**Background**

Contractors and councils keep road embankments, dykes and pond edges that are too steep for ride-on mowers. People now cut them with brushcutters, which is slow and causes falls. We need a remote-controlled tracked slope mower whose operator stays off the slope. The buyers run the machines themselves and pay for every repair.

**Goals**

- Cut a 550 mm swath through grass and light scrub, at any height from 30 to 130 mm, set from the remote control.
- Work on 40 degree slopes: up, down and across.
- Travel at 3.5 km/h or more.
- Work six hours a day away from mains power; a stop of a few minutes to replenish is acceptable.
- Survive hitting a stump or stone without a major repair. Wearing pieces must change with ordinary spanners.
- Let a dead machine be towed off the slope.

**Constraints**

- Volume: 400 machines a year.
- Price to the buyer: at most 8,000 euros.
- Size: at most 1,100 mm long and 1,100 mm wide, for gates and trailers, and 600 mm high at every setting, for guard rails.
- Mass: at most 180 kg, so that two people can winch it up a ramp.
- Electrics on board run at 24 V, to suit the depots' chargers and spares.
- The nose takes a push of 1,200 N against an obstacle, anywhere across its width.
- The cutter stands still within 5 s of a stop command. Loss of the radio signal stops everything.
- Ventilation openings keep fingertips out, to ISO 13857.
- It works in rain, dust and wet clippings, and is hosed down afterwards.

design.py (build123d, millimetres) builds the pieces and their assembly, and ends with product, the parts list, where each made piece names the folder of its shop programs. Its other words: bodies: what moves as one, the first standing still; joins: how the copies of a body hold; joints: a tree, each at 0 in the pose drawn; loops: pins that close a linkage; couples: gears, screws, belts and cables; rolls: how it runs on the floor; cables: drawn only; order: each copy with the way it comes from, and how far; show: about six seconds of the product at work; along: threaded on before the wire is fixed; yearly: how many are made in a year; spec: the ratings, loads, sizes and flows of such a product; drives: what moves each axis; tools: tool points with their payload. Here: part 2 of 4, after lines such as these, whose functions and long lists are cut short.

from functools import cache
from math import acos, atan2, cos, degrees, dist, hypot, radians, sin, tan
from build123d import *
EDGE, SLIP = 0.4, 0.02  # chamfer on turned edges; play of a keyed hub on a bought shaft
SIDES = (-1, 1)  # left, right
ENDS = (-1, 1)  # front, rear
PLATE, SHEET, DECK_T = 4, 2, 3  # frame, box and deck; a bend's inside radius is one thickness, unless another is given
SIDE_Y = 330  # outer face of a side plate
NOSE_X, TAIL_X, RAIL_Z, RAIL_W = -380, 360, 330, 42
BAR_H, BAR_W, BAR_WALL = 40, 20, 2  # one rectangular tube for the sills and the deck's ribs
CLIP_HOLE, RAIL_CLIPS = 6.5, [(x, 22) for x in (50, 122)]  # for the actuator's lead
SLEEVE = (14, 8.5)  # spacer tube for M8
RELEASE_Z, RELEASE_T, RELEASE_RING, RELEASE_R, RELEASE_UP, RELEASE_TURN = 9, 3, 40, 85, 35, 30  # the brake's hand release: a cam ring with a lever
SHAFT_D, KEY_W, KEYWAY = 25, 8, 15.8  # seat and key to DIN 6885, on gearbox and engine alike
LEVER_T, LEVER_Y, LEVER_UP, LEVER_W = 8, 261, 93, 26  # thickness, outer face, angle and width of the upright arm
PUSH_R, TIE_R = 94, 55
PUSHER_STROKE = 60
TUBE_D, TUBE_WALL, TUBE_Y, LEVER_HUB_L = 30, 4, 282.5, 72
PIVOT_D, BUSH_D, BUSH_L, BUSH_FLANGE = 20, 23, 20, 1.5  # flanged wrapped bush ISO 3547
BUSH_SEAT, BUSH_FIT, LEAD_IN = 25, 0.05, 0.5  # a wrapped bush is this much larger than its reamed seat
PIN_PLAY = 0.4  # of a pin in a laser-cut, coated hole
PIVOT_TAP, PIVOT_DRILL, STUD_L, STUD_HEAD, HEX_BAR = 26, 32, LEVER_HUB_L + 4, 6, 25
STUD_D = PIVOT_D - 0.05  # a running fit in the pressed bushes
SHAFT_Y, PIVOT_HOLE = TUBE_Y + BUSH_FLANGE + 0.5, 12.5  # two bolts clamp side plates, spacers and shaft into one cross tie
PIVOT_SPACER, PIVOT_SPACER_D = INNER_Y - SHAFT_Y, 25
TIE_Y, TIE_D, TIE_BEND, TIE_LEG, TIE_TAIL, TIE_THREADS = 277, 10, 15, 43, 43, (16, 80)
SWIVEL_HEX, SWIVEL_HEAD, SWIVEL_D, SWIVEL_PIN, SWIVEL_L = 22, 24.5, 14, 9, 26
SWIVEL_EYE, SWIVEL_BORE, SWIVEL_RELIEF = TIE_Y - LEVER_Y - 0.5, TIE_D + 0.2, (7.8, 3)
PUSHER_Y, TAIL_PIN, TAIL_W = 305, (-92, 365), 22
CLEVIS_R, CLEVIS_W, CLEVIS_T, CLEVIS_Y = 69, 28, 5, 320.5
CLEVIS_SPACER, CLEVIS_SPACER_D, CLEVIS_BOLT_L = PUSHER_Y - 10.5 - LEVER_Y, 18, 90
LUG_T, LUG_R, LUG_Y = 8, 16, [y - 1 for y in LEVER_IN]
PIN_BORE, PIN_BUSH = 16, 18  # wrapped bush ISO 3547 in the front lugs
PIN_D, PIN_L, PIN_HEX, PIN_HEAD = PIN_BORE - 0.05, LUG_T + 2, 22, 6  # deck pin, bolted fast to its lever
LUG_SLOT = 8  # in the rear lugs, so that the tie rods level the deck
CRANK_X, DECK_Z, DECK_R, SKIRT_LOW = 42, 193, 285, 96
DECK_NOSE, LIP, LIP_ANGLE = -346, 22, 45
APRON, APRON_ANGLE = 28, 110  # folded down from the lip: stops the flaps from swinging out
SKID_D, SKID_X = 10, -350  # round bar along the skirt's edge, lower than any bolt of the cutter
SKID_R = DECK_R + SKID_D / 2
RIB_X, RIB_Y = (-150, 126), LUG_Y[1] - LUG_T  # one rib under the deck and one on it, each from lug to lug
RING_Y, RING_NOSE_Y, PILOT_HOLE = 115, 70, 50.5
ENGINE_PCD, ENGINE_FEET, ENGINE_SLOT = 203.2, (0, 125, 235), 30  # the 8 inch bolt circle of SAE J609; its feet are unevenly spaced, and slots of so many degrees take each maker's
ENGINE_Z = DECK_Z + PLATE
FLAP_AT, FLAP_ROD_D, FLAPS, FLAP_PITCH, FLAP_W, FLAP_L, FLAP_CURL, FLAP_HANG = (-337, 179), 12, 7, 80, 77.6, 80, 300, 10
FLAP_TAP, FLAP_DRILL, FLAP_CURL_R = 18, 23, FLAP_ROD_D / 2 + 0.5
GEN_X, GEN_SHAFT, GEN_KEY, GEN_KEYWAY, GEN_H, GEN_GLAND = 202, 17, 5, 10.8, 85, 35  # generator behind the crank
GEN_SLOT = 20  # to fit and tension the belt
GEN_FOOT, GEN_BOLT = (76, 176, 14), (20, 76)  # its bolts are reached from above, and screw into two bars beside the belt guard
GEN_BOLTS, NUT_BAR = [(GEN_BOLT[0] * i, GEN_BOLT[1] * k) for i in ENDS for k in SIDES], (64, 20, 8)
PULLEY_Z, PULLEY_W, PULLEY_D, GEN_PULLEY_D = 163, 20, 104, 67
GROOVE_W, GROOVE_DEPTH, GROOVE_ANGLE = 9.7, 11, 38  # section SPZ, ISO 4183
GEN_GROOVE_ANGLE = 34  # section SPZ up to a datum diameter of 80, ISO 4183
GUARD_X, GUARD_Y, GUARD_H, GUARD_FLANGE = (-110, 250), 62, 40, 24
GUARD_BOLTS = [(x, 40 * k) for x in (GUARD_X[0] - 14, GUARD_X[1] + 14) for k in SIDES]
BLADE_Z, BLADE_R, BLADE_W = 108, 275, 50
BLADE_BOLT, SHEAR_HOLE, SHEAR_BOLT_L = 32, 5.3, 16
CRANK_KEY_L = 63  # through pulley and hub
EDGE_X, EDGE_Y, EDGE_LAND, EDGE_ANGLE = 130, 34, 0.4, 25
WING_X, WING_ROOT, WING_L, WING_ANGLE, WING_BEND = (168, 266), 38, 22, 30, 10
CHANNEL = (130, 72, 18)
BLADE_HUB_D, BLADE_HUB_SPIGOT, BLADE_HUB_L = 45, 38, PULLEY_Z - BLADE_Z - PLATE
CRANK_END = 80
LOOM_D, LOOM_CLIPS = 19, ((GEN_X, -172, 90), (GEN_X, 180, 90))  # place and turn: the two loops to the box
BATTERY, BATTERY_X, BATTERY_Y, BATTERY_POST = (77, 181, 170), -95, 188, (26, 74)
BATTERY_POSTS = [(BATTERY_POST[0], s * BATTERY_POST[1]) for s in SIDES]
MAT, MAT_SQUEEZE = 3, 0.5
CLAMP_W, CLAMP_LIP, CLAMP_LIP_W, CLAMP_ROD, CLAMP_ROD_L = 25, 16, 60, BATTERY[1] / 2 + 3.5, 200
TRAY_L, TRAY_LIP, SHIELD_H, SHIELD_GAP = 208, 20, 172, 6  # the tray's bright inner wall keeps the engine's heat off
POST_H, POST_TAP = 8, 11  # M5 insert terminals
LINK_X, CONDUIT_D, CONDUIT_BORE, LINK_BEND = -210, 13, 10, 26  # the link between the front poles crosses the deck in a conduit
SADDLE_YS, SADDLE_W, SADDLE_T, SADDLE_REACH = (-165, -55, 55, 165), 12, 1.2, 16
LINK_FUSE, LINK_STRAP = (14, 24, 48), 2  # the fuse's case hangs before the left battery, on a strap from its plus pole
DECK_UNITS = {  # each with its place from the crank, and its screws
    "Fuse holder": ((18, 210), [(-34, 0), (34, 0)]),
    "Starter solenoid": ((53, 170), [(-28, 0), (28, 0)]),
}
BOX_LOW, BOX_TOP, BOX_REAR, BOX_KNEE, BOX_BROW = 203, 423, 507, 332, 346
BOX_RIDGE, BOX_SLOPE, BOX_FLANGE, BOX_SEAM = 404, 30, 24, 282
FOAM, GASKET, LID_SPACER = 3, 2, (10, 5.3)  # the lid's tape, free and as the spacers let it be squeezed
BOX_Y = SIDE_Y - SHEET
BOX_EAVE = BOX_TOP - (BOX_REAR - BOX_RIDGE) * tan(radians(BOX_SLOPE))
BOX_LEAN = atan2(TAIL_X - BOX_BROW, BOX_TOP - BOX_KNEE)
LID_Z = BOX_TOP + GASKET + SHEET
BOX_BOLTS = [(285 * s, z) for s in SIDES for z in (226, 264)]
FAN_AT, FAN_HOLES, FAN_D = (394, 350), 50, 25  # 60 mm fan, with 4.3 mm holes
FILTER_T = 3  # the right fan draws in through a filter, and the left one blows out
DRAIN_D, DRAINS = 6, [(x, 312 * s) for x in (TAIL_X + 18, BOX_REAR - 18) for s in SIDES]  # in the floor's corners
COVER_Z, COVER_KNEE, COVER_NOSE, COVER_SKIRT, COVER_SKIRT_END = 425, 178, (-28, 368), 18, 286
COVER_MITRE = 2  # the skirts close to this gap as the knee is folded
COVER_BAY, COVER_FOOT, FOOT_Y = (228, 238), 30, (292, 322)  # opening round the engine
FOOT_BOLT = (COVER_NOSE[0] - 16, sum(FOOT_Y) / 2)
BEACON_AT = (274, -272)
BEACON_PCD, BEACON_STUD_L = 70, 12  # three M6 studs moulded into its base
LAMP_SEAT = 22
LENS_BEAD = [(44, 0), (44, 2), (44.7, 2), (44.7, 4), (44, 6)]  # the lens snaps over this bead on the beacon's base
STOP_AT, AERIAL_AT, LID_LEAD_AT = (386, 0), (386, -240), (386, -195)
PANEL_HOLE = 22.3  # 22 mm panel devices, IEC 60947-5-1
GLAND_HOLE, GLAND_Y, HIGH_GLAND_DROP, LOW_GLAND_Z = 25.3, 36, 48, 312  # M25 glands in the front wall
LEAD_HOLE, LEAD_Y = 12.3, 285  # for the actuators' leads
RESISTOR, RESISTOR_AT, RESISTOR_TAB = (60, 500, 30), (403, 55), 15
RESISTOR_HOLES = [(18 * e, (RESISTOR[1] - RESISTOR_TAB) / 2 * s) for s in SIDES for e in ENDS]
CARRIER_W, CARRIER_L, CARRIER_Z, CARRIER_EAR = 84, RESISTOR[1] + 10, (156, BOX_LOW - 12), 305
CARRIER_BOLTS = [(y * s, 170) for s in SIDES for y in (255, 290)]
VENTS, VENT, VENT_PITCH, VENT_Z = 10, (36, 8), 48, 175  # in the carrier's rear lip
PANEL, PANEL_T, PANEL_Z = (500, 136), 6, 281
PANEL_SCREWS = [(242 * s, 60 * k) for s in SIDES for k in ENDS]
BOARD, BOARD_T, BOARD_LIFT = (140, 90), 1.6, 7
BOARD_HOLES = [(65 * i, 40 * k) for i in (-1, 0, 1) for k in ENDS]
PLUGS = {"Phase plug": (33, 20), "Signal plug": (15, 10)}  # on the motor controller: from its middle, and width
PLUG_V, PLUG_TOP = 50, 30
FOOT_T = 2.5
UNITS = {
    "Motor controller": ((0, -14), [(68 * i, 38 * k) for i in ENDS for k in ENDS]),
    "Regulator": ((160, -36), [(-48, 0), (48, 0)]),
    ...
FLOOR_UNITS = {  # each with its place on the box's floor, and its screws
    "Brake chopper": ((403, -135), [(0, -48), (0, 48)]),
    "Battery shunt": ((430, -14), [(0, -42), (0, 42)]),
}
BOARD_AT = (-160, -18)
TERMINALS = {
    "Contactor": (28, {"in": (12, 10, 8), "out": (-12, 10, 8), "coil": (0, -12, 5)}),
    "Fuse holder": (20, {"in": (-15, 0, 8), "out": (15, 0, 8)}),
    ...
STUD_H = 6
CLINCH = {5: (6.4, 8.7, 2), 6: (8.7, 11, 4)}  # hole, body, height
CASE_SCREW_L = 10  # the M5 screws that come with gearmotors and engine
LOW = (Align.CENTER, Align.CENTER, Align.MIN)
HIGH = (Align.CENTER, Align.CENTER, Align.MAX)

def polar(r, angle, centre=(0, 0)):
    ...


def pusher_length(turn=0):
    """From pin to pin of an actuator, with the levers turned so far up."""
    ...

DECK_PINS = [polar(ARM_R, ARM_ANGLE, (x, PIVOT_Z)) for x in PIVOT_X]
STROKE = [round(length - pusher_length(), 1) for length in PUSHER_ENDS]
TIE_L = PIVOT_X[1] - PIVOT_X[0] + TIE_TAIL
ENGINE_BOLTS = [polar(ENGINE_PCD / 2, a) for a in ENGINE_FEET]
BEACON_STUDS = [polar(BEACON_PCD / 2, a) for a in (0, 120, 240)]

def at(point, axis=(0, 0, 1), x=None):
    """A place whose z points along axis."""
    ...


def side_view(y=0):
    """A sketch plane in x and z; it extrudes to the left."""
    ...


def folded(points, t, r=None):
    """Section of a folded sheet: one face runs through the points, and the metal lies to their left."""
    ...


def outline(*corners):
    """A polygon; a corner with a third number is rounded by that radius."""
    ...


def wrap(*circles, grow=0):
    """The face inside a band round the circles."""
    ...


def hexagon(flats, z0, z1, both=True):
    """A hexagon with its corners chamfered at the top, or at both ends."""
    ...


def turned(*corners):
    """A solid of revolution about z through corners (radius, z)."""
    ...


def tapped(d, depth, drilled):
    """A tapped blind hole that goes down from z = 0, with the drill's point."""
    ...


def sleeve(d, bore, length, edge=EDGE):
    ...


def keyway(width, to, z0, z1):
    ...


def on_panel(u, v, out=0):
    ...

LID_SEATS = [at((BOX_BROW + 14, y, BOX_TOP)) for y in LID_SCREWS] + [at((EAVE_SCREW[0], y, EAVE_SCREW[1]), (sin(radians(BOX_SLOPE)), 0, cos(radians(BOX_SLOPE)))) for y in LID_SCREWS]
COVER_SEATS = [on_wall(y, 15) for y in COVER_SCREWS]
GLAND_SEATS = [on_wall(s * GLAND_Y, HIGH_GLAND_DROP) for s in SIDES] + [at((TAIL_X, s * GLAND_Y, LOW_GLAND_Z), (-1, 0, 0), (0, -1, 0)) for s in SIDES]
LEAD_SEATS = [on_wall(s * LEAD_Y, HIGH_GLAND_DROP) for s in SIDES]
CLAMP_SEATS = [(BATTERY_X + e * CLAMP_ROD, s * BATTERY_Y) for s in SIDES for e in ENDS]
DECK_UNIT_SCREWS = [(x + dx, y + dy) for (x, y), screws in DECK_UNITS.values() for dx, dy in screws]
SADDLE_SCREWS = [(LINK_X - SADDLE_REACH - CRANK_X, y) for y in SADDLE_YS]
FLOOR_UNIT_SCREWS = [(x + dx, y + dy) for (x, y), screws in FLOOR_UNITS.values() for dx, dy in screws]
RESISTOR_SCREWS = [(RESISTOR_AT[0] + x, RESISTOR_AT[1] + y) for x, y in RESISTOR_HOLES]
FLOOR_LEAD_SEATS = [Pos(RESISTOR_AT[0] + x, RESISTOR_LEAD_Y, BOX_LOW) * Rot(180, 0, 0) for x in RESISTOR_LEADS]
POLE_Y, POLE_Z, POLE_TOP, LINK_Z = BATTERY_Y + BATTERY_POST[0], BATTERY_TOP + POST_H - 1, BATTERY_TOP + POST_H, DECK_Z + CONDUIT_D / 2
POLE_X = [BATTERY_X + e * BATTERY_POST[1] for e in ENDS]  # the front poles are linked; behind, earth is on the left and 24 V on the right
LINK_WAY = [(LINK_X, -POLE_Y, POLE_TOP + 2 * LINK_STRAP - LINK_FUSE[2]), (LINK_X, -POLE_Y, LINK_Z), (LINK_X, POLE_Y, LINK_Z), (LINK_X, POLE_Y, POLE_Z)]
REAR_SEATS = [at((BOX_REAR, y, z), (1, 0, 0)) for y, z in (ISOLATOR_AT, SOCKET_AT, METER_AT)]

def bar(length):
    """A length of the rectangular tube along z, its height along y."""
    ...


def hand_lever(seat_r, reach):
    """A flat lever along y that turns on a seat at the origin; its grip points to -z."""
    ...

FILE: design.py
def make_lever_clevis():
    """The outer cheek for the actuator's rod. The pin is along y at the origin; the foot is welded to the lever."""
    low, reach = CLEVIS_R - PUSH_R, CLEVIS_Y - LEVER_Y
    with BuildPart() as part:
        extrude(Plane.YZ * folded([(0, 15), (0, low), (reach, low)], CLEVIS_T), amount=CLEVIS_W / 2, both=True)
        with BuildSketch(Plane.XZ):
            add(outline((-CLEVIS_W / 2, low), (CLEVIS_W / 2, low), (CLEVIS_W / 2, -8), (9.9, 4.8), (-9.9, 4.8), (-CLEVIS_W / 2, -8)))
            Circle(11)
            Circle((8 + PIN_PLAY) / 2, mode=Mode.SUBTRACT)
        extrude(amount=reach, both=True, mode=Mode.INTERSECT)
    return part.part


def make_clevis_spacer():
    """Welded to the lever, it bears the pin beside the rod's eye and takes half of the push off the clevis"""
    return sleeve(CLEVIS_SPACER_D, SLEEVE[1], CLEVIS_SPACER)


def make_torque_tube():
    """Keeps both sides in step; each end is reamed for a bush"""
    r, drill = BUSH_D / 2, BUSH_D / 2 - 0.25
    with BuildPart() as part:
        Cylinder(TUBE_D / 2, 2 * TUBE_Y)
        Hole(TUBE_D / 2 - TUBE_WALL)
        with Locations([at((0, 0, s * TUBE_Y), (0, 0, s)) for s in SIDES]):
            add(turned((0, 0), (r + LEAD_IN, 0), (r, -LEAD_IN), (r, -BUSH_SEAT), (drill, -BUSH_SEAT), (drill, -BUSH_SEAT - 0.5), (0, -BUSH_SEAT - 0.5 - 0.6 * drill)), mode=Mode.SUBTRACT)
    return part.part


def make_lever_hub():
    with BuildPart() as part:
        Cylinder(TUBE_D / 2, LEVER_HUB_L, align=LOW)
        Hole(BUSH_D / 2)
        chamfer(part.edges().filter_by(GeomType.CIRCLE).group_by(SortBy.RADIUS)[0], LEAD_IN)
    return part.part


def make_pivot_shaft():
    with BuildPart() as part:
        Cylinder(PIVOT_D / 2, 2 * SHAFT_Y)
        chamfer(part.edges().filter_by(GeomType.CIRCLE), LEAD_IN)
        with Locations([at((0, 0, s * SHAFT_Y), (0, 0, s)) for s in SIDES]):
            add(tapped(12, PIVOT_TAP, PIVOT_DRILL), mode=Mode.SUBTRACT)
    return part.part


def make_pivot_spacer():
    return sleeve(PIVOT_SPACER_D, PIVOT_HOLE, PIVOT_SPACER)


def make_lever_stud():
    """z = 0 bears on the pivot pad; the head, inboard, takes a spanner"""
    with BuildPart() as part:
        with Locations(at((0, 0, -STUD_L), (0, 0, -1))):
            add(hexagon(HEX_BAR, 0, STUD_HEAD, both=False))
        add(turned((0, -STUD_L), (STUD_D / 2, -STUD_L), (STUD_D / 2, -0.5), (STUD_D / 2 - 0.5, 0), (0, 0)))
        add(tapped(12, PIVOT_TAP, PIVOT_DRILL), mode=Mode.SUBTRACT)
    return part.part


def make_tie_rod():
    """Along x; the bent leg, along +y, is the front pin. Both ends are M10."""
    with BuildPart() as part:
        with BuildLine():
            FilletPolyline((0, TIE_LEG), (0, 0), (TIE_L, 0), radius=TIE_BEND)
        with BuildSketch(Plane.XZ.offset(-TIE_LEG)):
            Circle(TIE_D / 2)
        sweep()
    return part.part


def make_swivel():
    """Two nuts move it along the tie rod to level the deck, and clamp it there; its pin turns in the rear lever."""
    with BuildPart() as part:
        add(hexagon(SWIVEL_HEX, 0, SWIVEL_HEAD, both=False))
        neck, z = SWIVEL_RELIEF[0] / 2, -SWIVEL_PIN - SWIVEL_RELIEF[1]
        add(turned((0, 0), (SWIVEL_D / 2, 0), (SWIVEL_D / 2, EDGE - SWIVEL_PIN), (SWIVEL_D / 2 - EDGE, -SWIVEL_PIN), (neck, -SWIVEL_PIN), (neck, z),
                   (5, z), (5, 1 - SWIVEL_L), (4, -SWIVEL_L), (0, -SWIVEL_L)))
        with Locations((0, 0, SWIVEL_EYE)):
            Cylinder(SWIVEL_BORE / 2, 2 * SWIVEL_HEX, rotation=(90, 0, 0), mode=Mode.SUBTRACT)
    return part.part


def make_deck_pin():
    """z = 0 bears on the lever, and an M10 bolt draws it there; its head keeps the lug"""
    r = PIN_D / 2
    with BuildPart() as part:
        add(hexagon(PIN_HEX, PIN_L, PIN_L + PIN_HEAD, both=False))
        add(turned((0, 0), (r - LEAD_IN, 0), (r, LEAD_IN), (r, PIN_L), (0, PIN_L)))
        Hole(5)
    return part.part


ROD_REACH, TAIL_SPIGOT = 107, (24, 18, 18)  # from the nut to the rod's eye; closed, the nut stands 10 clear of the gear case
PISTON_X = pusher_length() - ROD_REACH


def make_actuator_body():
    """Bought. The tail pin is along z at the origin, the rod comes out along +x, and the motor lies inboard, at -z."""
    with BuildPart() as part:
        with BuildSketch(Plane.YZ.offset(29)):
            with Locations((0, -19.5)):
                RectangleRounded(37, 69, 6)
        extrude(amount=19)
        with BuildSketch(Plane.YZ.offset(36)):  # the seam of the gear case's lid
            with Locations((0, -19.5)):
                Rectangle(40, 72)
                RectangleRounded(36, 68, 5.5, mode=Mode.SUBTRACT)
        extrude(amount=0.6, mode=Mode.SUBTRACT)
        with BuildSketch(Plane.YZ.offset(48)):
            RectangleRounded(32, 28, 4)
            with GridLocations(22, 28, 2, 2):
                Circle(0.8, mode=Mode.SUBTRACT)
        extrude(amount=88)
        with BuildSketch(Plane.YZ.offset(136)):
            RectangleRounded(33, 29, 5)
        extrude(amount=11)
        with Locations(at((48, 0, -36), (1, 0, 0))):
            add(turned((0, 0), (17, 0), (17, 68, 3), (6, 68), (6, 72), (0, 72)))
        with Locations((29, 0, 0)):
            Box(*TAIL_SPIGOT, mode=Mode.SUBTRACT)
        with Locations(at((PISTON_X + STROKE[0] - 2, 0, 0), (1, 0, 0))):
            Cylinder(12.05, PUSHER_STROKE + 12, align=LOW, mode=Mode.SUBTRACT)
            Cylinder(10.05, 120, align=LOW, mode=Mode.SUBTRACT)
    return part.part


def make_actuator_tail():
    with BuildPart() as part:
        with BuildSketch():
            add(outline((-16, -12, 3), (29, -12), (29, 12), (-16, 12, 3)))
            Circle(4.05, mode=Mode.SUBTRACT)
        extrude(amount=TAIL_W / 2, both=True)
        with Locations((29, 0, 0)):
            Box(*TAIL_SPIGOT)
    return part.part


def make_actuator_rod():
    with BuildPart() as part:
        with Locations(at((PISTON_X, 0, 0), (1, 0, 0))):
            add(turned((0, 0), (12, 0), (12, 8), (10, 8), (10, ROD_REACH + 9, 2), (0, ROD_REACH + 9)))
        with Locations((pusher_length(), 0, 0)):
            Cylinder(4.05, 30, mode=Mode.SUBTRACT)
    return part.part


# ---------------------------------------------------------------- deck and cutter (origin on the crank's axis)

NOSE = DECK_NOSE - CRANK_X
LIP_END = polar(LIP, 180 + LIP_ANGLE, (NOSE, 0))


def engine_slots():
    with BuildSketch() as slots:
        for foot in ENGINE_FEET:
            SlotArc(Edge.make_circle(ENGINE_PCD / 2, start_angle=foot - ENGINE_SLOT / 2, end_angle=foot + ENGINE_SLOT / 2), 9)
    return slots.sketch


def make_deck_top():
    with BuildPart() as part:
        extrude(Plane.XZ * folded([(DECK_R, 0), (NOSE, 0), LIP_END, polar(APRON, 180 + APRON_ANGLE, LIP_END)], DECK_T), amount=DECK_R, both=True)
        with BuildSketch():
            Circle(DECK_R)
            Rectangle(-NOSE + LIP, 2 * DECK_R, align=(Align.MAX, Align.CENTER))
            Circle(PILOT_HOLE / 2 + 2, mode=Mode.SUBTRACT)
            add(engine_slots(), mode=Mode.SUBTRACT)
            for places, d in ((GUARD_BOLTS[:2], 6.6), ([clip[:2] for clip in LOOM_CLIPS], CLIP_HOLE), (DECK_UNIT_SCREWS + SADDLE_SCREWS, 4.5),
                              ([(x - CRANK_X, y) for x, y in CLAMP_SEATS] + GUARD_BOLTS[2:], CLINCH[6][0])):
                with Locations(places):
                    Circle(d / 2, mode=Mode.SUBTRACT)
            with Locations((GEN_X, 0)):
                SlotCenterToCenter(GEN_SLOT, 32, mode=Mode.SUBTRACT)
                with Locations(GEN_BOLTS):
                    SlotCenterToCenter(GEN_SLOT, 9, mode=Mode.SUBTRACT)
        extrude(amount=-LIP - APRON, mode=Mode.INTERSECT)
    return part.part


def make_deck_skirt():
    """Rolled round the blade, and open to the front; z = 0 is the deck's top."""
    low, rod = SKIRT_LOW - DECK_Z, (FLAP_AT[0] - CRANK_X, FLAP_AT[1] - DECK_Z)
    knee = (NOSE + DECK_T * tan(radians(LIP_ANGLE / 2)), -DECK_T)
    elbow = polar(LIP - DECK_T * (tan(radians(LIP_ANGLE / 2)) + tan(radians((APRON_ANGLE - LIP_ANGLE) / 2))), 180 + LIP_ANGLE, knee)
    toe = elbow[0] + (low - elbow[1]) / tan(radians(APRON_ANGLE))
    with BuildPart() as part:
        with BuildSketch(Plane.XY.offset(low)):
            for r, mode in ((DECK_R, Mode.ADD), (DECK_R - DECK_T, Mode.SUBTRACT)):
                Circle(r, mode=mode)
                Rectangle(-NOSE + LIP, 2 * r, align=(Align.MAX, Align.CENTER), mode=mode)
        extrude(amount=-low - DECK_T)
        with BuildSketch(Plane.XZ):
            add(outline((DECK_R, -DECK_T), (*knee, DECK_T), (*elbow, DECK_T), (toe, low, 15), (DECK_R, low)))
            with Locations(rod):
                Circle(4.25, mode=Mode.SUBTRACT)
        extrude(amount=DECK_R + 1, both=True, mode=Mode.INTERSECT)
    return part.part


def make_skid():
    """Stiffens the skirt's edge, and meets the ground or a stump first"""
    with BuildPart() as part:
        with BuildLine():
            Line((SKID_X, -SKID_R), (0, -SKID_R))
            CenterArc((0, 0), SKID_R, -90, 180)
            Line((0, SKID_R), (SKID_X, SKID_R))
        with BuildSketch(Plane.YZ.offset(SKID_X)):
            with Locations((-SKID_R, 0)):
                Circle(SKID_D / 2)
        sweep()
    return part.part


def make_deck_rib():
    """With the engine ring, the two ribs lift the deck's first mode well above the engine's 50 Hz"""
    return bar(2 * RIB_Y)


def make_engine_ring():
    """Reaches from rib to rib under the engine, and takes its pilot"""
    nose, tail = RIB_X[0] - BAR_W / 2, RIB_X[1] - BAR_W / 2
    with BuildPart() as part:
        with BuildSketch():
            add(outline((nose, -RING_NOSE_Y, 10), (-70, -RING_Y, 40), (tail, -RING_Y), (tail, RING_Y), (-70, RING_Y, 40), (nose, RING_NOSE_Y, 10)))
            Circle(PILOT_HOLE / 2, mode=Mode.SUBTRACT)
            add(engine_slots(), mode=Mode.SUBTRACT)
            with Locations(GUARD_BOLTS[:2]):
                Circle(CLINCH[6][0] / 2, mode=Mode.SUBTRACT)
        extrude(amount=PLATE)
    return part.part


def make_deck_lug():
    """The pin is at the origin, and the foot reaches forward over the rib"""
    low, toe = DECK_Z - DECK_PINS[0][1], CRANK_X + RIB_X[0] - BAR_W - DECK_PINS[0][0]
    with BuildPart() as part:
        with BuildSketch():
            add(outline((toe, low), (LUG_R + 6, low), (LUG_R + 2, LUG_R + 1, LUG_R), (-10, LUG_R + 1, LUG_R), (toe, low + 8)))
            Circle(PIN_BUSH / 2, mode=Mode.SUBTRACT)
        extrude(amount=LUG_T / 2, both=True)
        chamfer(part.edges().filter_by(GeomType.CIRCLE).filter_by(lambda e: abs(2 * e.radius - PIN_BUSH) < 0.01).sort_by(Axis.Z)[-1], LEAD_IN)
    return part.part


def make_slotted_lug():
    """Welded across the rear rib's end, whose top it leaves open. The middle of the slot is at the origin"""
    low, toe, tail = DECK_Z - DECK_PINS[1][1], CRANK_X + RIB_X[1] - 2 * BAR_W - DECK_PINS[1][0], LUG_R + LUG_SLOT / 2 + 1
    with BuildPart() as part:
        with BuildSketch():
            add(outline((toe, low), (tail, low, 10), (tail, LUG_R + 0.5, LUG_R), (toe + BAR_W, LUG_R + 0.5, 10), (toe, low + 8)))
            SlotCenterToCenter(LUG_SLOT, PIN_BORE + PIN_PLAY, mode=Mode.SUBTRACT)
        extrude(amount=LUG_T / 2, both=True)
    return part.part


def make_nut_bar():
    """Slides under the deck with the generator"""
    with BuildPart() as part:
        with BuildSketch():
            RectangleRounded(*NUT_BAR[:2], 4)
            with GridLocations(2 * GEN_BOLT[0], 0, 2, 1):
                Circle(4, mode=Mode.SUBTRACT)
        extrude(amount=-NUT_BAR[2])
    return part.part


def make_battery_tray():
    """Along y, with the shield toward -x; the clamp's rods pass through its ends"""
    inner, outer = -BATTERY[0] / 2 - SHIELD_GAP - SHEET, BATTERY[0] / 2 + SHEET + 1.5
    with BuildPart() as part:
        extrude(Plane.XZ * folded([(inner, SHIELD_H), (inner, 0), (outer, 0), (outer, TRAY_LIP)], SHEET), amount=TRAY_L / 2, both=True)
        fillet(part.edges().filter_by(Axis.X).group_by(Axis.Z)[-1], 10)
        with GridLocations(0, 2 * CLAMP_ROD, 1, 2):
            Cylinder(3.3, SHEET, align=LOW, mode=Mode.SUBTRACT)
    return part.part


def make_battery_mat():
    """At its free thickness: the clamp presses the battery a sixth of that in"""
    with BuildPart() as part:
        Box(BATTERY[0] - 4, BATTERY[1] - 4, MAT, align=LOW)
    return part.part


def make_flap_rod():
    with BuildPart() as part:
        Cylinder(FLAP_ROD_D / 2, 2 * (DECK_R - DECK_T))
        chamfer(part.edges().filter_by(GeomType.CIRCLE), LEAD_IN)
        with Locations([at((0, 0, s * (DECK_R - DECK_T)), (0, 0, s)) for s in SIDES]):
            add(tapped(8, FLAP_TAP, FLAP_DRILL), mode=Mode.SUBTRACT)
    return part.part


def make_flap():
    """Its curl hangs on the rod, along y at the origin"""
    r = FLAP_CURL_R
    with BuildPart() as part:
        with BuildSketch(Plane.XZ):
            with BuildLine():
                for radius in (r, r + SHEET):
                    CenterArc((0, 0), radius, 180, -FLAP_CURL)
                Line(polar(r, 180 - FLAP_CURL), polar(r + SHEET, 180 - FLAP_CURL))
                Polyline((-r, 0), (-r, -FLAP_L), (-r - SHEET, -FLAP_L), (-r - SHEET, 0))
            make_face()
        extrude(amount=FLAP_W / 2, both=True)
        fillet(part.edges().filter_by(Axis.X).group_by(Axis.Z)[0], 4)
    return part.part


def make_belt_guard():
    """A tray under the deck that keeps grass off the belt; z = 0 is the deck's underside"""
    (x0, x1), inner = GUARD_X, GUARD_Y - 2 * SHEET - 1
    with BuildPart() as part:
        extrude(Plane.XZ * folded([(x0 - GUARD_FLANGE, -SHEET), (x0, -SHEET), (x0, -GUARD_H), (x1, -GUARD_H), (x1, -SHEET), (x1 + GUARD_FLANGE, -SHEET)], SHEET), amount=inner, both=True)
        extrude(Plane.YZ.offset(x0 + 2 * SHEET + 1) * folded([(-GUARD_Y, -1), (-GUARD_Y, -GUARD_H), (GUARD_Y, -GUARD_H), (GUARD_Y, -1)], SHEET), amount=x1 - x0 - 4 * SHEET - 2, dir=(1, 0, 0))
        with BuildSketch():
            Circle(BLADE_HUB_D / 2 + 3)
            with Locations(GUARD_BOLTS):
                Circle(3.3)
        extrude(amount=-GUARD_H, mode=Mode.SUBTRACT)
    return part.part


def groove(d, depth=GROOVE_DEPTH, angle=GROOVE_ANGLE):
    """The corners of a V-groove in a rim of diameter d, about z = 0."""
    root = GROOVE_W / 2 - depth * tan(radians(angle / 2))
    return [(d / 2, -GROOVE_W / 2), (d / 2 - depth, -root), (d / 2 - depth, root), (d / 2, GROOVE_W / 2)]


def pulley(d, bore, key, to, angle=GROOVE_ANGLE):
    r, half, bore = d / 2, PULLEY_W / 2, (bore + SLIP) / 2
    with BuildPart() as part:
        add(turned((bore, -half), (r - 0.5, -half), (r, 0.5 - half), *groove(d, angle=angle), (r, half - 0.5), (r - 0.5, half), (bore + 0.5, half), (bore, half - 0.5)))
        add(keyway(key, to, -half, half), mode=Mode.SUBTRACT)
    return part.part


def make_crank_pulley():
    return pulley(PULLEY_D, SHAFT_D, KEY_W, KEYWAY)


def make_generator_pulley():
    return pulley(GEN_PULLEY_D, GEN_SHAFT, GEN_KEY, GEN_KEYWAY, GEN_GROOVE_ANGLE)


def make_v_belt():
    rims = ((0, 0, PULLEY_D / 2), (GEN_X, 0, GEN_PULLEY_D / 2))
    with BuildPart() as part:
        sweep(Plane(origin=(0, 0, 0), x_dir=(-1, 0, 0), z_dir=(0, 1, 0)) * outline(*groove(PULLEY_D, 8)), wrap(*rims).wire(), is_frenet=False, binormal=None)
    return part.part


def make_blade_hub():
    """z = 0 is the blade's top; the spigot centres the channel"""
    bore, r = (SHAFT_D + SLIP) / 2, BLADE_HUB_D / 2
    with BuildPart() as part:
        add(turned((bore, 0.5), (BLADE_HUB_SPIGOT / 2, 0.5), (BLADE_HUB_SPIGOT / 2, DECK_T), (r, DECK_T), (r, BLADE_HUB_L - 0.5), (r - 0.5, BLADE_HUB_L), (bore + 0.5, BLADE_HUB_L), (bore, BLADE_HUB_L - 0.5)))
        add(keyway(KEY_W, KEYWAY, 0, BLADE_HUB_L), mode=Mode.SUBTRACT)
    return part.part


def make_hub_channel():
    length, width, height = CHANNEL
    with BuildPart() as part:
        extrude(Plane.YZ * folded([(-width / 2, height), (-width / 2, 0), (width / 2, 0), (width / 2, height)], DECK_T), amount=length / 2, both=True)
        with BuildSketch():
            Circle(BLADE_HUB_SPIGOT / 2 + 0.1)
            with GridLocations(2 * BLADE_BOLT, 0, 2, 1):
                Circle(SHEAR_HOLE / 2)
        extrude(amount=DECK_T, mode=Mode.SUBTRACT)
    return part.part


def blade_blank():
    """Turns clockwise from above: each end has its edge ahead and its wing behind."""
    half = BLADE_W / 2
    with BuildPart() as end:
        extrude(outline((0, -half), (EDGE_X - 15, -half), (EDGE_X, -EDGE_Y), (BLADE_R + 1, -EDGE_Y), (BLADE_R + 1, half), (0, half)), amount=PLATE)
        extrude(Plane.YZ.offset(WING_X[0]) * folded([(0, 0), (WING_ROOT, 0), polar(WING_L, WING_ANGLE, (WING_ROOT, 0))], PLATE, WING_BEND), amount=WING_X[1] - WING_X[0], dir=(1, 0, 0))
    with BuildPart() as part:
        with PolarLocations(0, 2):
            add(end.part)
        Cylinder(BLADE_R, 4 * WING_L, mode=Mode.INTERSECT)
        Hole(5.25)
        with GridLocations(2 * BLADE_BOLT, 0, 2, 1):
            Hole(SHEAR_HOLE / 2)
    return part.part


def make_blade():
    run = PLATE / tan(radians(EDGE_ANGLE))
    with BuildPart() as bevel:
        extrude(Plane.YZ.offset(EDGE_X - 20) * outline((-EDGE_Y, EDGE_LAND), (run - EDGE_Y, EDGE_LAND + PLATE), (-EDGE_Y, EDGE_LAND + PLATE)), amount=BLADE_R, dir=(1, 0, 0))
    with BuildPart() as part:
        add(blade_blank())
        with PolarLocations(0, 2):
            add(bevel.part, mode=Mode.SUBTRACT)
    return part.part


# ---------------------------------------------------------------- engine and generator (bought; z = 0 is the mounting face)

CRANK_SHOULDER = PULLEY_Z + PULLEY_W - ENGINE_Z
CRANK_KEY_AT = (SHAFT_D / 2 - 4, 0, CRANK_SHOULDER - 1 - CRANK_KEY_L / 2)
GEN_SHOULDER = PULLEY_Z + PULLEY_W - DECK_Z
COWL_Z, RECOIL_Z = (150, 233), 276
STARTER_AT, BRAKE_AT, BRAKE_Z = (50, 114), (-36, 112), 84
START_LEVER_AT, START_LEVER_R, START_LEVER_LEAN, START_LEVER_TURN = (BRAKE_AT[0], BRAKE_AT[1] + 23, BRAKE_Z + 40), 85, 15, 25
FILTER_Y, SILENCER_Y = (-76, -138), (62, 116)
FILTER_SEAM = 152
RECOIL_FEET = [Pos(*polar(108, a), COWL_Z[1] + 3) for a in (60, 180, 300)]
COWL_SCREWS = [at((-85, s * 101, 167), (-0.4, s * 0.92, 0), (0, 0, 1)) for s in SIDES]
COWL_RECESS = Rot(0, 0, 297) * Pos(128, 0, 198)
ROCKER_SCREWS = [at((-249, 30 * s, 95 + 27 * k), (-1, 0, 0)) for s in SIDES for k in ENDS]
ENGINE_SCREWS = COWL_SCREWS + RECOIL_FEET + ROCKER_SCREWS
ENGINE_TERMINALS, ENGINE_STUD = {"starter": (78, STARTER_AT[1], 62), "earth": (75, -50, 62), "ignition": (75, 50, 75)}, 16


def make_engine_block():
    with BuildPart() as part:
        add(turned((0, -6), (24.5, -6), (25, -5.5), (25, 0), (113, 0), (113, 10, 2), (84, 14), (98, 55), (98, COWL_Z[0]), (0, COWL_Z[0])))
        with Locations(ENGINE_BOLTS):
            Cylinder(11, 26, align=LOW)
        with Locations(at((-70, 0, 95), (-1, 0, 0))):  # cylinder and head
            Cylinder(43, 155, align=LOW)
        for fin in range(12):
            with BuildSketch(Plane.YZ.offset(-104 - 10 * fin)):
                with Locations((0, 97)):
                    RectangleRounded(116, 106, 18)
            extrude(amount=-3)
        with BuildSketch(Plane.YZ.offset(-225)):  # rocker cover
            with Locations((0, 95)):
                RectangleRounded(84, 78, 14)
        extrude(amount=-24, taper=10)
        with Locations(ROCKER_SCREWS):
            add(screw_room(), mode=Mode.SUBTRACT)
        with Locations(at((-195, -35, 100), (0, -1, 0))):  # inlet and carburettor
            Cylinder(15, 75, align=LOW)
        with Locations((-195, -108, 72)):
            Cylinder(22, 68, align=LOW)
        with Locations(at((-195, 35, 95), (0, 1, 0))):  # exhaust port
            Cylinder(14, SILENCER_Y[0] - 35, align=LOW)
        with Locations((*STARTER_AT, 45)):  # starter
            Cylinder(32, COWL_Z[0] - 45, align=LOW)
        with Locations([at(point, (1, 0, 0)) for point in ENGINE_TERMINALS.values()]):
            Cylinder(5, ENGINE_STUD, align=LOW)
        add(turned((0, -6), (15.03, -6), (15.03, 40), (80, 40), (90, 60), (90, 138), (15.03, 138), (15.03, COWL_Z[0]), (0, COWL_Z[0])), mode=Mode.SUBTRACT)
        with Locations(at((-70, 0, 95), (-1, 0, 0))):
            Cylinder(35, 120, align=LOW, mode=Mode.SUBTRACT)
        with Locations(ENGINE_BOLTS):
            Cylinder(4, 23, align=LOW, mode=Mode.SUBTRACT)
    return part.part


def make_crankshaft():
    """With its flywheel."""
    with BuildPart() as part:
        add(turned((0, -CRANK_END), (11.5, -CRANK_END), (SHAFT_D / 2, 1 - CRANK_END), (SHAFT_D / 2, CRANK_SHOULDER), (15, CRANK_SHOULDER), (15, 40.2), (22, 40.2), (22, 66), (55, 66), (55, 82), (0, 82)))
        add(turned((0, 108), (55, 108), (55, 124), (22, 124), (22, 137.8), (15, 137.8), (15, 160), (88, 160), (88, 190), (30, 200), (30, 222), (0, 222)))
        with Locations((29, 0, 82)):
            Cylinder(15, 26, align=LOW)
        with Locations(CRANK_KEY_AT):
            Box(8, KEY_W, CRANK_KEY_L, align=(Align.MIN, Align.CENTER, Align.CENTER), mode=Mode.SUBTRACT)
        with Locations((0, 0, -CRANK_END)):
            Cylinder(5, 30, align=LOW, mode=Mode.SUBTRACT)
    return part.part


def make_engine_brake():
    """Its spring presses a shoe on the flywheel and earths the ignition, unless this solenoid holds it off"""
    with BuildPart() as part:
        with Locations((*BRAKE_AT, BRAKE_Z)):
            add(turned((0, 0), (4, 0), (4, STUD_H), (18, STUD_H, 3), (18, 56), (6, 56), (6, COWL_Z[0] - BRAKE_Z), (0, COWL_Z[0] - BRAKE_Z)))
        with Locations((BRAKE_AT[0], BRAKE_AT[1] - 20, BRAKE_Z + 20)):
            Box(24, 24, 24, align=LOW)
        with Locations(at(START_LEVER_AT, (0, -1, 0))):  # the hand lever's pivot
            add(turned((0, -2), (6, -2), (6, 0), (4, 0), (4, RELEASE_T), (7, RELEASE_T), (7, 10), (0, 10)))
        Cylinder(98, COWL_Z[0], align=LOW, mode=Mode.SUBTRACT)
    return part.part


def make_start_lever():
    """For a rope start on flat batteries: while it is held back, it lifts the flywheel's brake and opens the ignition's earth. It springs home"""
    return hand_lever(4, START_LEVER_R)


def screw_room():
    """The hole for an M5 screw, and a spot face for its head."""
    return turned((0, -CASE_SCREW_L - 1), (2.5, -CASE_SCREW_L - 1), (2.5, 0), (5.5, 0), (5.5, 10), (0, 10))


@cache
def make_engine_cowl():
    """Round over the flywheel, with a nose that falls over the cylinder."""
    rows = ((0, 128, -165, 62), (25, 128, -165, 62), (50, 128, -164, 61), (66, 127, -154, 59), (77, 124, -132, 56), (83, 116, -100, 50))
    with BuildPart() as part:
        loft([Plane.XY.offset(COWL_Z[0] + z) * wrap((0, 0, r), (nose, 0, nose_r)) for z, r, nose, nose_r in rows])
        extrude(Plane.XY.offset(COWL_Z[0]) * wrap((0, 0, 94), (-165, 0, 45)), amount=52, mode=Mode.SUBTRACT)
        with Locations((0, 0, COWL_Z[0])):
            Cylinder(96, 90, align=LOW, mode=Mode.SUBTRACT)
        with Locations(COWL_SCREWS + RECOIL_FEET):
            add(screw_room(), mode=Mode.SUBTRACT)
        with Locations(COWL_RECESS):
            Box(14, 22, 16, mode=Mode.SUBTRACT)
    return part.part

def make_recoil_starter():
    """Its grille lets in the cooling air."""
    base, top, z0 = 110, 82, COWL_Z[1]
    with BuildPart() as windows:
        for row in range(4):
            z = z0 + 6 + 8.5 * row
            revolve(Plane.XZ * outline((70, z), (base, z), (base, z + 6), (70, z + 6)), Axis.Z, 6.5)
    with BuildPart() as part:
        add(turned((base - 6, z0), (base, z0), (base, z0 + 3), (base - 5, z0 + 4), (top, RECOIL_Z, 4), (0, RECOIL_Z), (0, z0 + 12), (60, z0 + 12), (60, RECOIL_Z - 3), (top - 2, RECOIL_Z - 3), (base - 8, z0 + 3)))
        with Locations([Rot(0, 0, 60 * sector + 8.6 * column + 9.5) for sector in range(6) for column in range(5)]):
            add(windows.part, mode=Mode.SUBTRACT)
        with Locations(RECOIL_FEET):
            Cylinder(7, 3, align=HIGH)
            add(screw_room(), mode=Mode.SUBTRACT)
        with Locations(at((80, 42, z0 + 22), (0.5, 0, 0.866))):  # rope guide and handle
            Cylinder(8, 30, align=LOW)
        with Locations(at((96, 42, RECOIL_Z + 8), (0, 1, 0))):
            add(turned((0, -38), (8, -38, 4), (9, 0), (8, 38, 4), (0, 38)))
    return part.part


def make_air_filter():
    with BuildPart() as part:
        extrude(side_view(FILTER_Y[0]) * outline((-243, 140), (-99, 140), (-99, 228, 22), (-184, 228, 90), (-243, 205, 22)), amount=FILTER_Y[0] - FILTER_Y[1])
        fillet(part.faces().sort_by(Axis.Y)[0].edges().filter_by(lambda e: e.bounding_box().max.Z > 141), 16)
        with BuildSketch(Plane.XY.offset(FILTER_SEAM)):  # between cover and base
            with Locations((-171, FILTER_Y[0])):
                Rectangle(200, 200)
                RectangleRounded(142, 2 * (FILTER_Y[0] - FILTER_Y[1] - 1), 15, mode=Mode.SUBTRACT)
        extrude(amount=1.5, mode=Mode.SUBTRACT)
        with Locations((-169, sum(FILTER_Y) / 2, 223)):  # knob
            Cylinder(13, 14, align=LOW)
            with PolarLocations(13, 6):
                Cylinder(3.5, 14, align=LOW)
        add(make_engine_cowl(), mode=Mode.SUBTRACT)
    return part.part


def make_fuel_tank():
    with BuildPart() as part:
        with BuildSketch(Plane.XY.offset(120)):
            add(outline((100, -112, 8), (170, -100, 35), (170, 100, 35), (100, 112, 8)))
        extrude(amount=105)
        fillet(part.faces().sort_by(Axis.Z)[-1].edges(), 7)
        with Locations((0, 0, COWL_Z[0])):
            Cylinder(128.5, 90, align=LOW, mode=Mode.SUBTRACT)
        with Locations((138, 62, 225)):
            Cylinder(17, 6, align=LOW)
    return part.part


def make_fuel_cap():
    with BuildPart() as part:
        Cylinder(21, 15, align=LOW)
        with PolarLocations(20, 8):
            Cylinder(3.5, 13, align=LOW)
    return part.part


def make_silencer():
    """In its slotted heat guard."""
    middle = sum(SILENCER_Y) / 2
    with BuildPart() as part:
        with Locations((-170, middle, 92)):
            Box(116, SILENCER_Y[1] - SILENCER_Y[0], 100)
        fillet(part.edges(), 14)
        with Locations((-170, SILENCER_Y[1], 92)):
            with GridLocations(12, 0, 6, 1):
                Box(5, 6, 56, mode=Mode.SUBTRACT)
        with Locations(at((-225, middle, 100), (-1, 0, 0))):
            add(sleeve(24, 20, 16, 0))
    return part.part


def make_generator():
    with BuildPart() as part:
        with BuildSketch():
            RectangleRounded(*GEN_FOOT[:2], 14)
        extrude(amount=GEN_FOOT[2])
        add(turned((0, 0), (38, 0), (38, 14), (51, 18), (51, GEN_H - 12), (55, GEN_H - 12), (55, GEN_H, 4), (0, GEN_H)))
        with BuildSketch(Plane.XY.offset(22)):
            with PolarLocations(52.5, 30):
                Rectangle(5, 3)
        extrude(amount=GEN_H - 34)
        with Locations(at((0, -50, GEN_GLAND), (0, -1, 0))):  # cable gland
            Cylinder(8, 14, align=LOW)
        add(turned((0, 0), (11.03, 0), (11.03, 20), (34, 20), (34, GEN_H - 14), (8.03, GEN_H - 14), (8.03, GEN_H - 4), (0, GEN_H - 4)), mode=Mode.SUBTRACT)
        with Locations(GEN_BOLTS):
            Cylinder(4.5, GEN_FOOT[2], align=LOW, mode=Mode.SUBTRACT)
    return part.part


def make_generator_rotor():
    end = GEN_SHOULDER - PULLEY_W + 1
    with BuildPart() as part:
        add(turned((0, end), (8, end), (GEN_SHAFT / 2, end + 0.5), (GEN_SHAFT / 2, GEN_SHOULDER), (11, GEN_SHOULDER), (11, 20.2), (16, 20.2), (16, 24), (33, 24), (33, GEN_H - 18),
                   (16, GEN_H - 18), (16, GEN_H - 14.2), (8, GEN_H - 14.2), (8, GEN_H - 5), (0, GEN_H - 5)))
        with Locations((GEN_SHAFT / 2 - 3, 0, GEN_SHOULDER - 9)):
            Box(6, GEN_KEY, 14, align=(Align.MIN, Align.CENTER, Align.CENTER), mode=Mode.SUBTRACT)
        with Locations((0, 0, end)):
            Cylinder(3, 18, align=LOW, mode=Mode.SUBTRACT)
    return part.part


# ---------------------------------------------------------------- rear box and cover (in the machine's coordinates)


def box_wall(*points):
    """A folded wall across the machine, with those of the box's holes that fall on it."""
    with BuildPart() as part:
        extrude(Plane.XZ * folded(points, SHEET), amount=BOX_Y, both=True)
        for seats, d in ((LID_SEATS, CLINCH[5][0]), (COVER_SEATS, 6.6), (GLAND_SEATS, GLAND_HOLE), (LEAD_SEATS + FLOOR_LEAD_SEATS, LEAD_HOLE), (REAR_SEATS, PANEL_HOLE),
                         ([at((TAIL_X, y, z), (1, 0, 0)) for y, z in BOX_BOLTS], 9), ([Pos(x, y, BOX_LOW) for x, y in DRAINS], DRAIN_D), ([Pos(x, y, BOX_LOW) for x, y in FLOOR_UNIT_SCREWS], 4.5),
                         ([on_panel(u, v, -PANEL_T) for u, v in PANEL_SCREWS], 5.5)):
            with Locations(seats):
                Cylinder(d / 2, 3 * SHEET, mode=Mode.SUBTRACT)
    return part.part


def make_box_body():
    """Floor and rear wall, with a flange for the lid, and the front wall's lower part."""
    return box_wall((TAIL_X, BOX_SEAM), (TAIL_X, BOX_LOW), (BOX_REAR, BOX_LOW), (BOX_REAR, BOX_EAVE), polar(BOX_FLANGE, 180 - BOX_SLOPE, (BOX_REAR, BOX_EAVE)))


def make_box_front():
    """Leans forward, with a flange for the lid. Its seam lies behind the rear member"""
    return box_wall((BOX_BROW + BOX_FLANGE, BOX_TOP), (BOX_BROW, BOX_TOP), (TAIL_X, BOX_KNEE), (TAIL_X, BOX_SEAM))


def make_box_side():
    """In the side view, with the fan's grille."""
    with BuildPart() as part:
        with BuildSketch() as grille:
            for r in (28, 19, 10):  # slots of 4 keep a fingertip out, to ISO 13857
                Circle(r)
                Circle(r - 4, mode=Mode.SUBTRACT)
            with PolarLocations(0, 2, angular_range=180):
                Rectangle(60, 3.5, mode=Mode.SUBTRACT)
            with PolarLocations(26, 4, start_angle=45):
                Rectangle(7, 3, mode=Mode.SUBTRACT)
            with GridLocations(FAN_HOLES, FAN_HOLES, 2, 2):
                Circle(2.25)
        with BuildSketch(mode=Mode.PRIVATE) as face:
            add(outline((BOX_BROW, BOX_TOP, 4), (TAIL_X, BOX_KNEE), (TAIL_X, BOX_LOW, 4), (BOX_REAR, BOX_LOW, 4), (BOX_REAR, BOX_EAVE, 4), (BOX_RIDGE, BOX_TOP, 4)))
            with Locations(FAN_AT):
                add(grille.sketch, mode=Mode.SUBTRACT)
        extrude(face.sketch, amount=SHEET / 2, both=True)
    return part.part


def lid_layer(lift, t, holes):
    """A sheet that follows the top of the box, so far above it."""
    ridge = (BOX_RIDGE + lift * tan(radians(BOX_SLOPE / 2)), BOX_TOP + lift)
    with BuildPart() as part:
        extrude(Plane.XZ * folded([(BOX_BROW + 1, ridge[1]), ridge, polar((BOX_REAR - BOX_RIDGE) / cos(radians(BOX_SLOPE)), -BOX_SLOPE, ridge)], t, 4 + lift), amount=SIDE_Y, both=True)
        with Locations(LID_SEATS):
            Cylinder(holes / 2, 12, mode=Mode.SUBTRACT)
    return part.part


def make_box_lid():
    with BuildPart() as part:
        add(lid_layer(GASKET, SHEET, 5.5))
        for place, d in ((STOP_AT, PANEL_HOLE), (AERIAL_AT, 6.6), (LID_LEAD_AT, LEAD_HOLE)):
            with Locations((*place, LID_Z)):
                Cylinder(d / 2, SHEET, align=HIGH, mode=Mode.SUBTRACT)
    return part.part


def make_lid_gasket():
    """At its free thickness: the rim of the box presses a third of it in."""
    with BuildPart() as part:
        add(lid_layer(GASKET - FOAM, FOAM, LID_SPACER[0]))
        extrude(outline((BOX_BROW + BOX_FLANGE - 2, 12 - SIDE_Y), (BOX_REAR - 20, 12 - SIDE_Y), (BOX_REAR - 20, SIDE_Y - 12), (BOX_BROW + BOX_FLANGE - 2, SIDE_Y - 12)), amount=LID_Z, mode=Mode.SUBTRACT)
    return part.part


def make_motor_cover():
    """A flat top behind the engine, and a wing on each side that slopes down to a foot on the rail."""
    half, (nose_x, nose_z) = SIDE_Y - 2 * SHEET - 1, COVER_NOSE
    brow = (BOX_BROW - (COVER_Z - BOX_TOP) * tan(BOX_LEAN), COVER_Z)
    slope = atan2(COVER_Z - nose_z, COVER_KNEE - nose_x)
    wing = Plane(origin=(nose_x, 0, nose_z), x_dir=(0, 1, 0), z_dir=(cos(slope), 0, sin(slope)))
    skirts = [folded([(SIDE_Y, -COVER_SKIRT), (SIDE_Y, 0), (half - 5, 0)], SHEET), folded([(5 - half, 0), (-SIDE_Y, 0), (-SIDE_Y, -COVER_SKIRT)], SHEET)]
    with BuildPart() as part:
        extrude(Plane.XZ * folded([polar(30, degrees(BOX_LEAN) - 90, brow), brow, (COVER_KNEE, COVER_Z), COVER_NOSE, (nose_x, RAIL_Z + SHEET), (nose_x - COVER_FOOT, RAIL_Z + SHEET)], SHEET), amount=half, both=True)
        with BuildSketch():
            add(outline((-100, -COVER_BAY[1]), (COVER_BAY[0], -COVER_BAY[1], 30), (COVER_BAY[0], COVER_BAY[1], 30), (-100, COVER_BAY[1])))
            with Locations([(FOOT_BOLT[0], s * FOOT_BOLT[1]) for s in SIDES]):
                Circle(3.5)
            with Locations(BEACON_AT):
                with Locations(BEACON_STUDS):
                    Circle(3.3)
        extrude(amount=COVER_Z, mode=Mode.SUBTRACT)
        with BuildSketch(Plane(origin=wing.from_local_coords((0, 0, 5)), x_dir=(0, 1, 0), z_dir=wing.z_dir)):  # only the two legs go on past the wings
            Rectangle(2 * SIDE_Y, 120)
            with Locations([(s * sum(FOOT_Y) / 2, 0) for s in SIDES]):
                Rectangle(FOOT_Y[1] - FOOT_Y[0], 120, mode=Mode.SUBTRACT)
        extrude(amount=-60, mode=Mode.SUBTRACT)
        for skirt in skirts:
            extrude(Plane(origin=(COVER_KNEE + COVER_MITRE / 2, 0, COVER_Z), x_dir=(0, 1, 0), z_dir=(1, 0, 0)) * skirt, amount=COVER_SKIRT_END - COVER_KNEE - COVER_MITRE / 2, dir=(1, 0, 0))
            extrude(wing.offset(5) * skirt, amount=dist(COVER_NOSE, (COVER_KNEE, COVER_Z)) - 5 - COVER_MITRE / 2, dir=wing.z_dir)
        with Locations([Pos(COVER_KNEE, s * SIDE_Y, COVER_Z) * Rot(0, -degrees(slope) / 2, 0) for s in SIDES]):
            Box(COVER_MITRE, 2 * (SIDE_Y - half), 3 * COVER_SKIRT, mode=Mode.SUBTRACT)
        with Locations(COVER_SEATS):
            Cylinder(CLINCH[6][0] / 2, 3 * SHEET, mode=Mode.SUBTRACT)
    return part.part


def make_resistor_carrier():
    """An upturned channel across the rear member's legs: it spreads the resistor's heat, and keeps clippings from settling on it"""
    (low, top), rear, middle = CARRIER_Z, TAIL_X + CARRIER_W, RESISTOR_AT[1]
    with BuildPart() as part:
        extrude(side_view(middle) * folded([(rear, low), (rear, top), (TAIL_X, top), (TAIL_X, low)], SHEET), amount=CARRIER_L / 2, both=True)
        extrude(Plane.YZ.offset(TAIL_X) * outline((-CARRIER_EAR, low, 5), (middle, low), (middle, top - 3 * SHEET), (-CARRIER_EAR, top - 3 * SHEET, 5)), amount=SHEET)
        with BuildSketch(Plane.YZ.offset(TAIL_X)):
            with Locations(CARRIER_BOLTS):
                Circle(CLINCH[6][0] / 2)
        extrude(amount=SHEET, mode=Mode.SUBTRACT)
        with BuildSketch(Plane.YZ.offset(rear)):
            with Locations((middle, VENT_Z)):
                with GridLocations(VENT_PITCH, 0, VENTS, 1):
                    SlotOverall(*VENT)
        extrude(amount=-SHEET, mode=Mode.SUBTRACT)
        with BuildSketch(Plane.XY.offset(top)):
            with Locations(RESISTOR_SCREWS):
                Circle(CLINCH[5][0] / 2)
        extrude(amount=-SHEET, mode=Mode.SUBTRACT)
    return part.part


def make_battery_clamp():
    """Lies across the battery, with a lip over each of its long sides; two rods draw it down"""
    deep = BATTERY[0] / 2 + SHEET + 0.5
    with BuildPart() as part:
        with BuildSketch():
            RectangleRounded(CLAMP_W, 2 * CLAMP_ROD + 20, 4)
            with GridLocations(0, 2 * CLAMP_ROD, 1, 2):
                Circle(3.3, mode=Mode.SUBTRACT)
        extrude(amount=SHEET)
        extrude(Plane.XZ * folded([(deep, -CLAMP_LIP), (deep, SHEET), (-deep, SHEET), (-deep, -CLAMP_LIP)], SHEET), amount=CLAMP_LIP_W / 2, both=True)
    return part.part


UNIT_SCREWS = [(u + du, v + dv) for (u, v), screws in UNITS.values() for du, dv in screws]
BOARD_SCREWS = [(BOARD_AT[0] + du, BOARD_AT[1] + dv) for du, dv in BOARD_HOLES]
PANEL_TAPS = {5: PANEL_SCREWS, 4: UNIT_SCREWS, 3: BOARD_SCREWS}


def make_equipment_panel():
    """Carries the electrics, and leads their heat into the rear wall"""
    with BuildPart() as part:
        with BuildSketch():
            RectangleRounded(*PANEL, 4)
            for d, places in PANEL_TAPS.items():
                with Locations(places):
                    Circle(d / 2, mode=Mode.SUBTRACT)
        extrude(amount=-PANEL_T)
    return part.part


def make_control_board():
    with BuildPart() as part:
        with BuildSketch():
            Rectangle(*BOARD)
            with Locations(BOARD_HOLES):
                Circle(1.6, mode=Mode.SUBTRACT)
        extrude(amount=BOARD_T)
    return part.part


# ---------------------------------------------------------------- bought electrics


def unit(name, foot, case, block=None):
    """A cased unit on a screwed foot; its terminals stand on its face, or on a block (width, depth) along its upper side."""
    height, terminals = TERMINALS[name]
    with BuildPart() as part:
        with BuildSketch():
            RectangleRounded(*foot, 3)
            with Locations((UNITS | DECK_UNITS | FLOOR_UNITS)[name][1]):
                Circle(2.25, mode=Mode.SUBTRACT)
        extrude(amount=FOOT_T)
        with BuildSketch():
            RectangleRounded(*case, min(case) / 5 if min(case) < 60 else 4)
        extrude(amount=height)
        if block:
            with Locations((0, case[1] / 2, height)):
                Box(*block, height - 4, align=(Align.CENTER, Align.MIN, Align.MAX))
        for u, v, d in terminals.values():
            with Locations((u, v, height)):
                Cylinder(d / 2, STUD_H, align=LOW)
    return part.part


PLUG_PLACES = {name: [Pos(k * PLUGS[name][0], PLUG_V, PLUG_TOP) for k in rows] for name, rows in (("Phase plug", SIDES), ("Signal plug", (-1, 0, 1)))}


def plug(width):
    """Two cut corners key it; z = 0 is the end with the lead."""
    half = width / 2
    with BuildPart() as part:
        extrude(outline((-half, -5.5), (half, -5.5), (half, 3), (half - 2.5, 5.5), (2.5 - half, 5.5), (-half, 3)), amount=-16)
    return part.part


def make_motor_controller():
    with BuildPart() as part:
        add(unit("Motor controller", (148, 90), (120, 84), (114, 16)))
        for name, places in PLUG_PLACES.items():  # sockets for the phases, the Hall leads and the throttle
            with Locations(places):
                add(plug(PLUGS[name][1] - 0.04), mode=Mode.SUBTRACT)
        with GridLocations(10, 0, 11, 1):
            Box(2.5, 72, 34, align=LOW)
    return part.part


def make_regulator():
    with BuildPart() as part:
        add(unit("Regulator", (108, 40), (80, 52), (76, 11)))
        with GridLocations(8, 0, 9, 1):
            Box(2.5, 46, 26, align=LOW)
    return part.part


def make_contactor():
    return unit("Contactor", (70, 30), (44, 44))


def make_fuse_holder():
    return unit("Fuse holder", (78, 22), (54, 26))


def make_fuse_block():
    return unit("Fuse block", (72, 18), (50, 22))


def make_starter_solenoid():
    return unit("Starter solenoid", (66, 20), (40, 34))


def make_receiver():
    return unit("Receiver", (66, 16), (42, 26))


def make_tilt_switch():
    return unit("Tilt switch", (66, 20), (44, 30))


def make_brake_chopper():
    return unit("Brake chopper", (44, 108), (52, 80))


def make_battery_shunt():
    return unit("Battery shunt", (26, 96), (30, 66))


def make_brake_resistor():
    """Along y, hanging from z = 0; its leads leave at the left end."""
    width, length, height = RESISTOR
    with BuildPart() as part:
        with BuildSketch():
            Rectangle(width, length)
            with Locations(RESISTOR_HOLES):
                Circle(2.75, mode=Mode.SUBTRACT)
        extrude(amount=-FOOT_T)
        Box(width, length - 2 * RESISTOR_TAB, height, align=HIGH)
        with Locations((0, 0, -height)):
            with GridLocations(7, 0, 7, 1):
                Box(3, length, 4, mode=Mode.SUBTRACT)
    return part.part


def make_battery():
    with BuildPart() as part:
        Box(*BATTERY, align=LOW)
        fillet(part.edges().group_by(Axis.Z)[-1], 3)
        with Locations([(*xy, BATTERY[2] + POST_H) for xy in BATTERY_POSTS]):
            Box(12, 14, POST_H, align=HIGH)
            Cylinder(2.5, POST_TAP, align=HIGH, mode=Mode.SUBTRACT)
    return part.part


def make_link_fuse():
    """Its sleeved strap is bolted on the pole, at the origin; the link leaves the case downward"""
    reach = POLE_X[0] - LINK_X
    with BuildPart() as part:
        with BuildSketch():
            SlotCenterPoint((-reach / 2, 0), (0, 0), 12)
            Circle(2.75, mode=Mode.SUBTRACT)
        extrude(amount=LINK_STRAP)
        with BuildSketch(Plane.XY.offset(2 * LINK_STRAP)):
            with Locations((-reach, 0)):
                RectangleRounded(*LINK_FUSE[:2], 3)
        extrude(amount=-LINK_FUSE[2])
    return part.part


def make_link_conduit():
    """In the machine's coordinates, from the fuse to the right battery's boot; its corrugations are left off"""
    with BuildPart() as part:
        with BuildLine():
            FilletPolyline(*LINK_WAY, (LINK_X + LINK_BEND + 2, POLE_Y, POLE_Z), radius=LINK_BEND)
        with BuildSketch(Plane(origin=LINK_WAY[0])):
            Circle(CONDUIT_D / 2)
            Circle(CONDUIT_BORE / 2, mode=Mode.SUBTRACT)
        sweep()
    return part.part


def make_conduit_saddle():
    """Presses the conduit, which lies along y, on the deck at z = 0"""
    r = CONDUIT_D / 2
    with BuildPart() as part:
        with BuildSketch(Plane.XZ):
            SlotOverall(2 * (CONDUIT_D + SADDLE_T), CONDUIT_D + 2 * SADDLE_T, rotation=90)
            Rectangle(SADDLE_REACH + r, SADDLE_T, align=(Align.MAX, Align.MIN))
            SlotOverall(2 * CONDUIT_D, CONDUIT_D, rotation=90, mode=Mode.SUBTRACT)
            Rectangle(2 * CONDUIT_D, 2 * CONDUIT_D, align=(Align.CENTER, Align.MAX), mode=Mode.SUBTRACT)
        extrude(amount=SADDLE_W / 2, both=True)
        with Locations((-SADDLE_REACH, 0)):
            Hole(2.25)
    return part.part


def make_fan():
    """It draws in at z = 0, and blows out past its struts."""
    with BuildPart() as part:
        with BuildSketch():
            RectangleRounded(60, 60, 4)
            Circle(28.5, mode=Mode.SUBTRACT)
            Circle(13)
            with GridLocations(FAN_HOLES, FAN_HOLES, 2, 2):
                Circle(2.15, mode=Mode.SUBTRACT)
        extrude(amount=FAN_D)
        with Locations((0, 0, FAN_D - 3)):
            with PolarLocations(20, 4, start_angle=45):
                Box(20, 3, 3, align=LOW)
        with Locations((0, 0, 11)):
            with PolarLocations(19.5, 7):
                Box(15, 15, 1.2, rotation=(40, 0, 0))
    return part.part


def make_fan_filter():
    with BuildPart() as part:
        with BuildSketch():
            RectangleRounded(60, 60, 4)
            with GridLocations(FAN_HOLES, FAN_HOLES, 2, 2):
                Circle(2.15, mode=Mode.SUBTRACT)
        extrude(amount=FILTER_T)
        with BuildSketch():  # the mesh, drawn coarse
            with GridLocations(6, 0, 9, 1):
                Rectangle(4, 60)
            Circle(28, mode=Mode.INTERSECT)
        extrude(amount=FILTER_T, mode=Mode.SUBTRACT)
    return part.part


def make_beacon_base():
    with BuildPart() as part:
        add(turned((0, 0), (54, 0), (54, 2), (50, 2), (50, 30), *[(r, z + 30) for r, z in LENS_BEAD], (40, 36), (40, 30), (16, 30), (16, LAMP_SEAT), (0, LAMP_SEAT)))
        with Locations(BEACON_STUDS):
            add(shank(6, BEACON_STUD_L))
    return part.part


def make_beacon_lamp():
    """The LED tower, seated in the base and kept there by the lens"""
    return turned((0, 0), (16, 0), (16, 50), (4, 50), (4, 68), (0, 68))


def make_beacon_lens():
    ribs = [(46.5 - 0.18 * k - 0.6 * (k % 2), 10 + 2.6 * k) for k in range(18)]
    with BuildPart() as part:
        add(turned((51, 0), (51, 8, 1), *ribs, (43, 62, 5), (0, 62), (0, 60), (41, 60, 4), *LENS_BEAD[::-1]))
        with Locations((-50, 0, 0)):  # a lug to prise it off by
            Cylinder(4, 12, align=LOW)
    return part.part


def make_isolator():
    """Its bush and knob come out through the wall, at z = 0 to 2."""
    with BuildPart() as part:
        add(turned((0, -30), (21, -30), (21, 0), (11, 0), (11, 13), (8, 13), (8, 18), (10.5, 18), (10.5, 32, 2), (0, 32)))
        with Locations((0, -11, -30), (0, 11, -30)):
            Cylinder(4, 8, align=HIGH)
    return part.part


def panel_device(head, depth):
    """A 22 mm device that goes in from outside, with its head on z = 0."""
    return turned((0, -depth), (10, -depth), (10, -16), (11, -16), (11, 0), *head)


def make_stop_button():
    return panel_device([(15, 0), (15, 8), (9, 10), (9, 16), (20, 18), (20, 27, 5), (0, 30)], 36)


def make_charge_socket():
    return panel_device([(14, 0), (14, 7, 2), (0, 7)], 26)
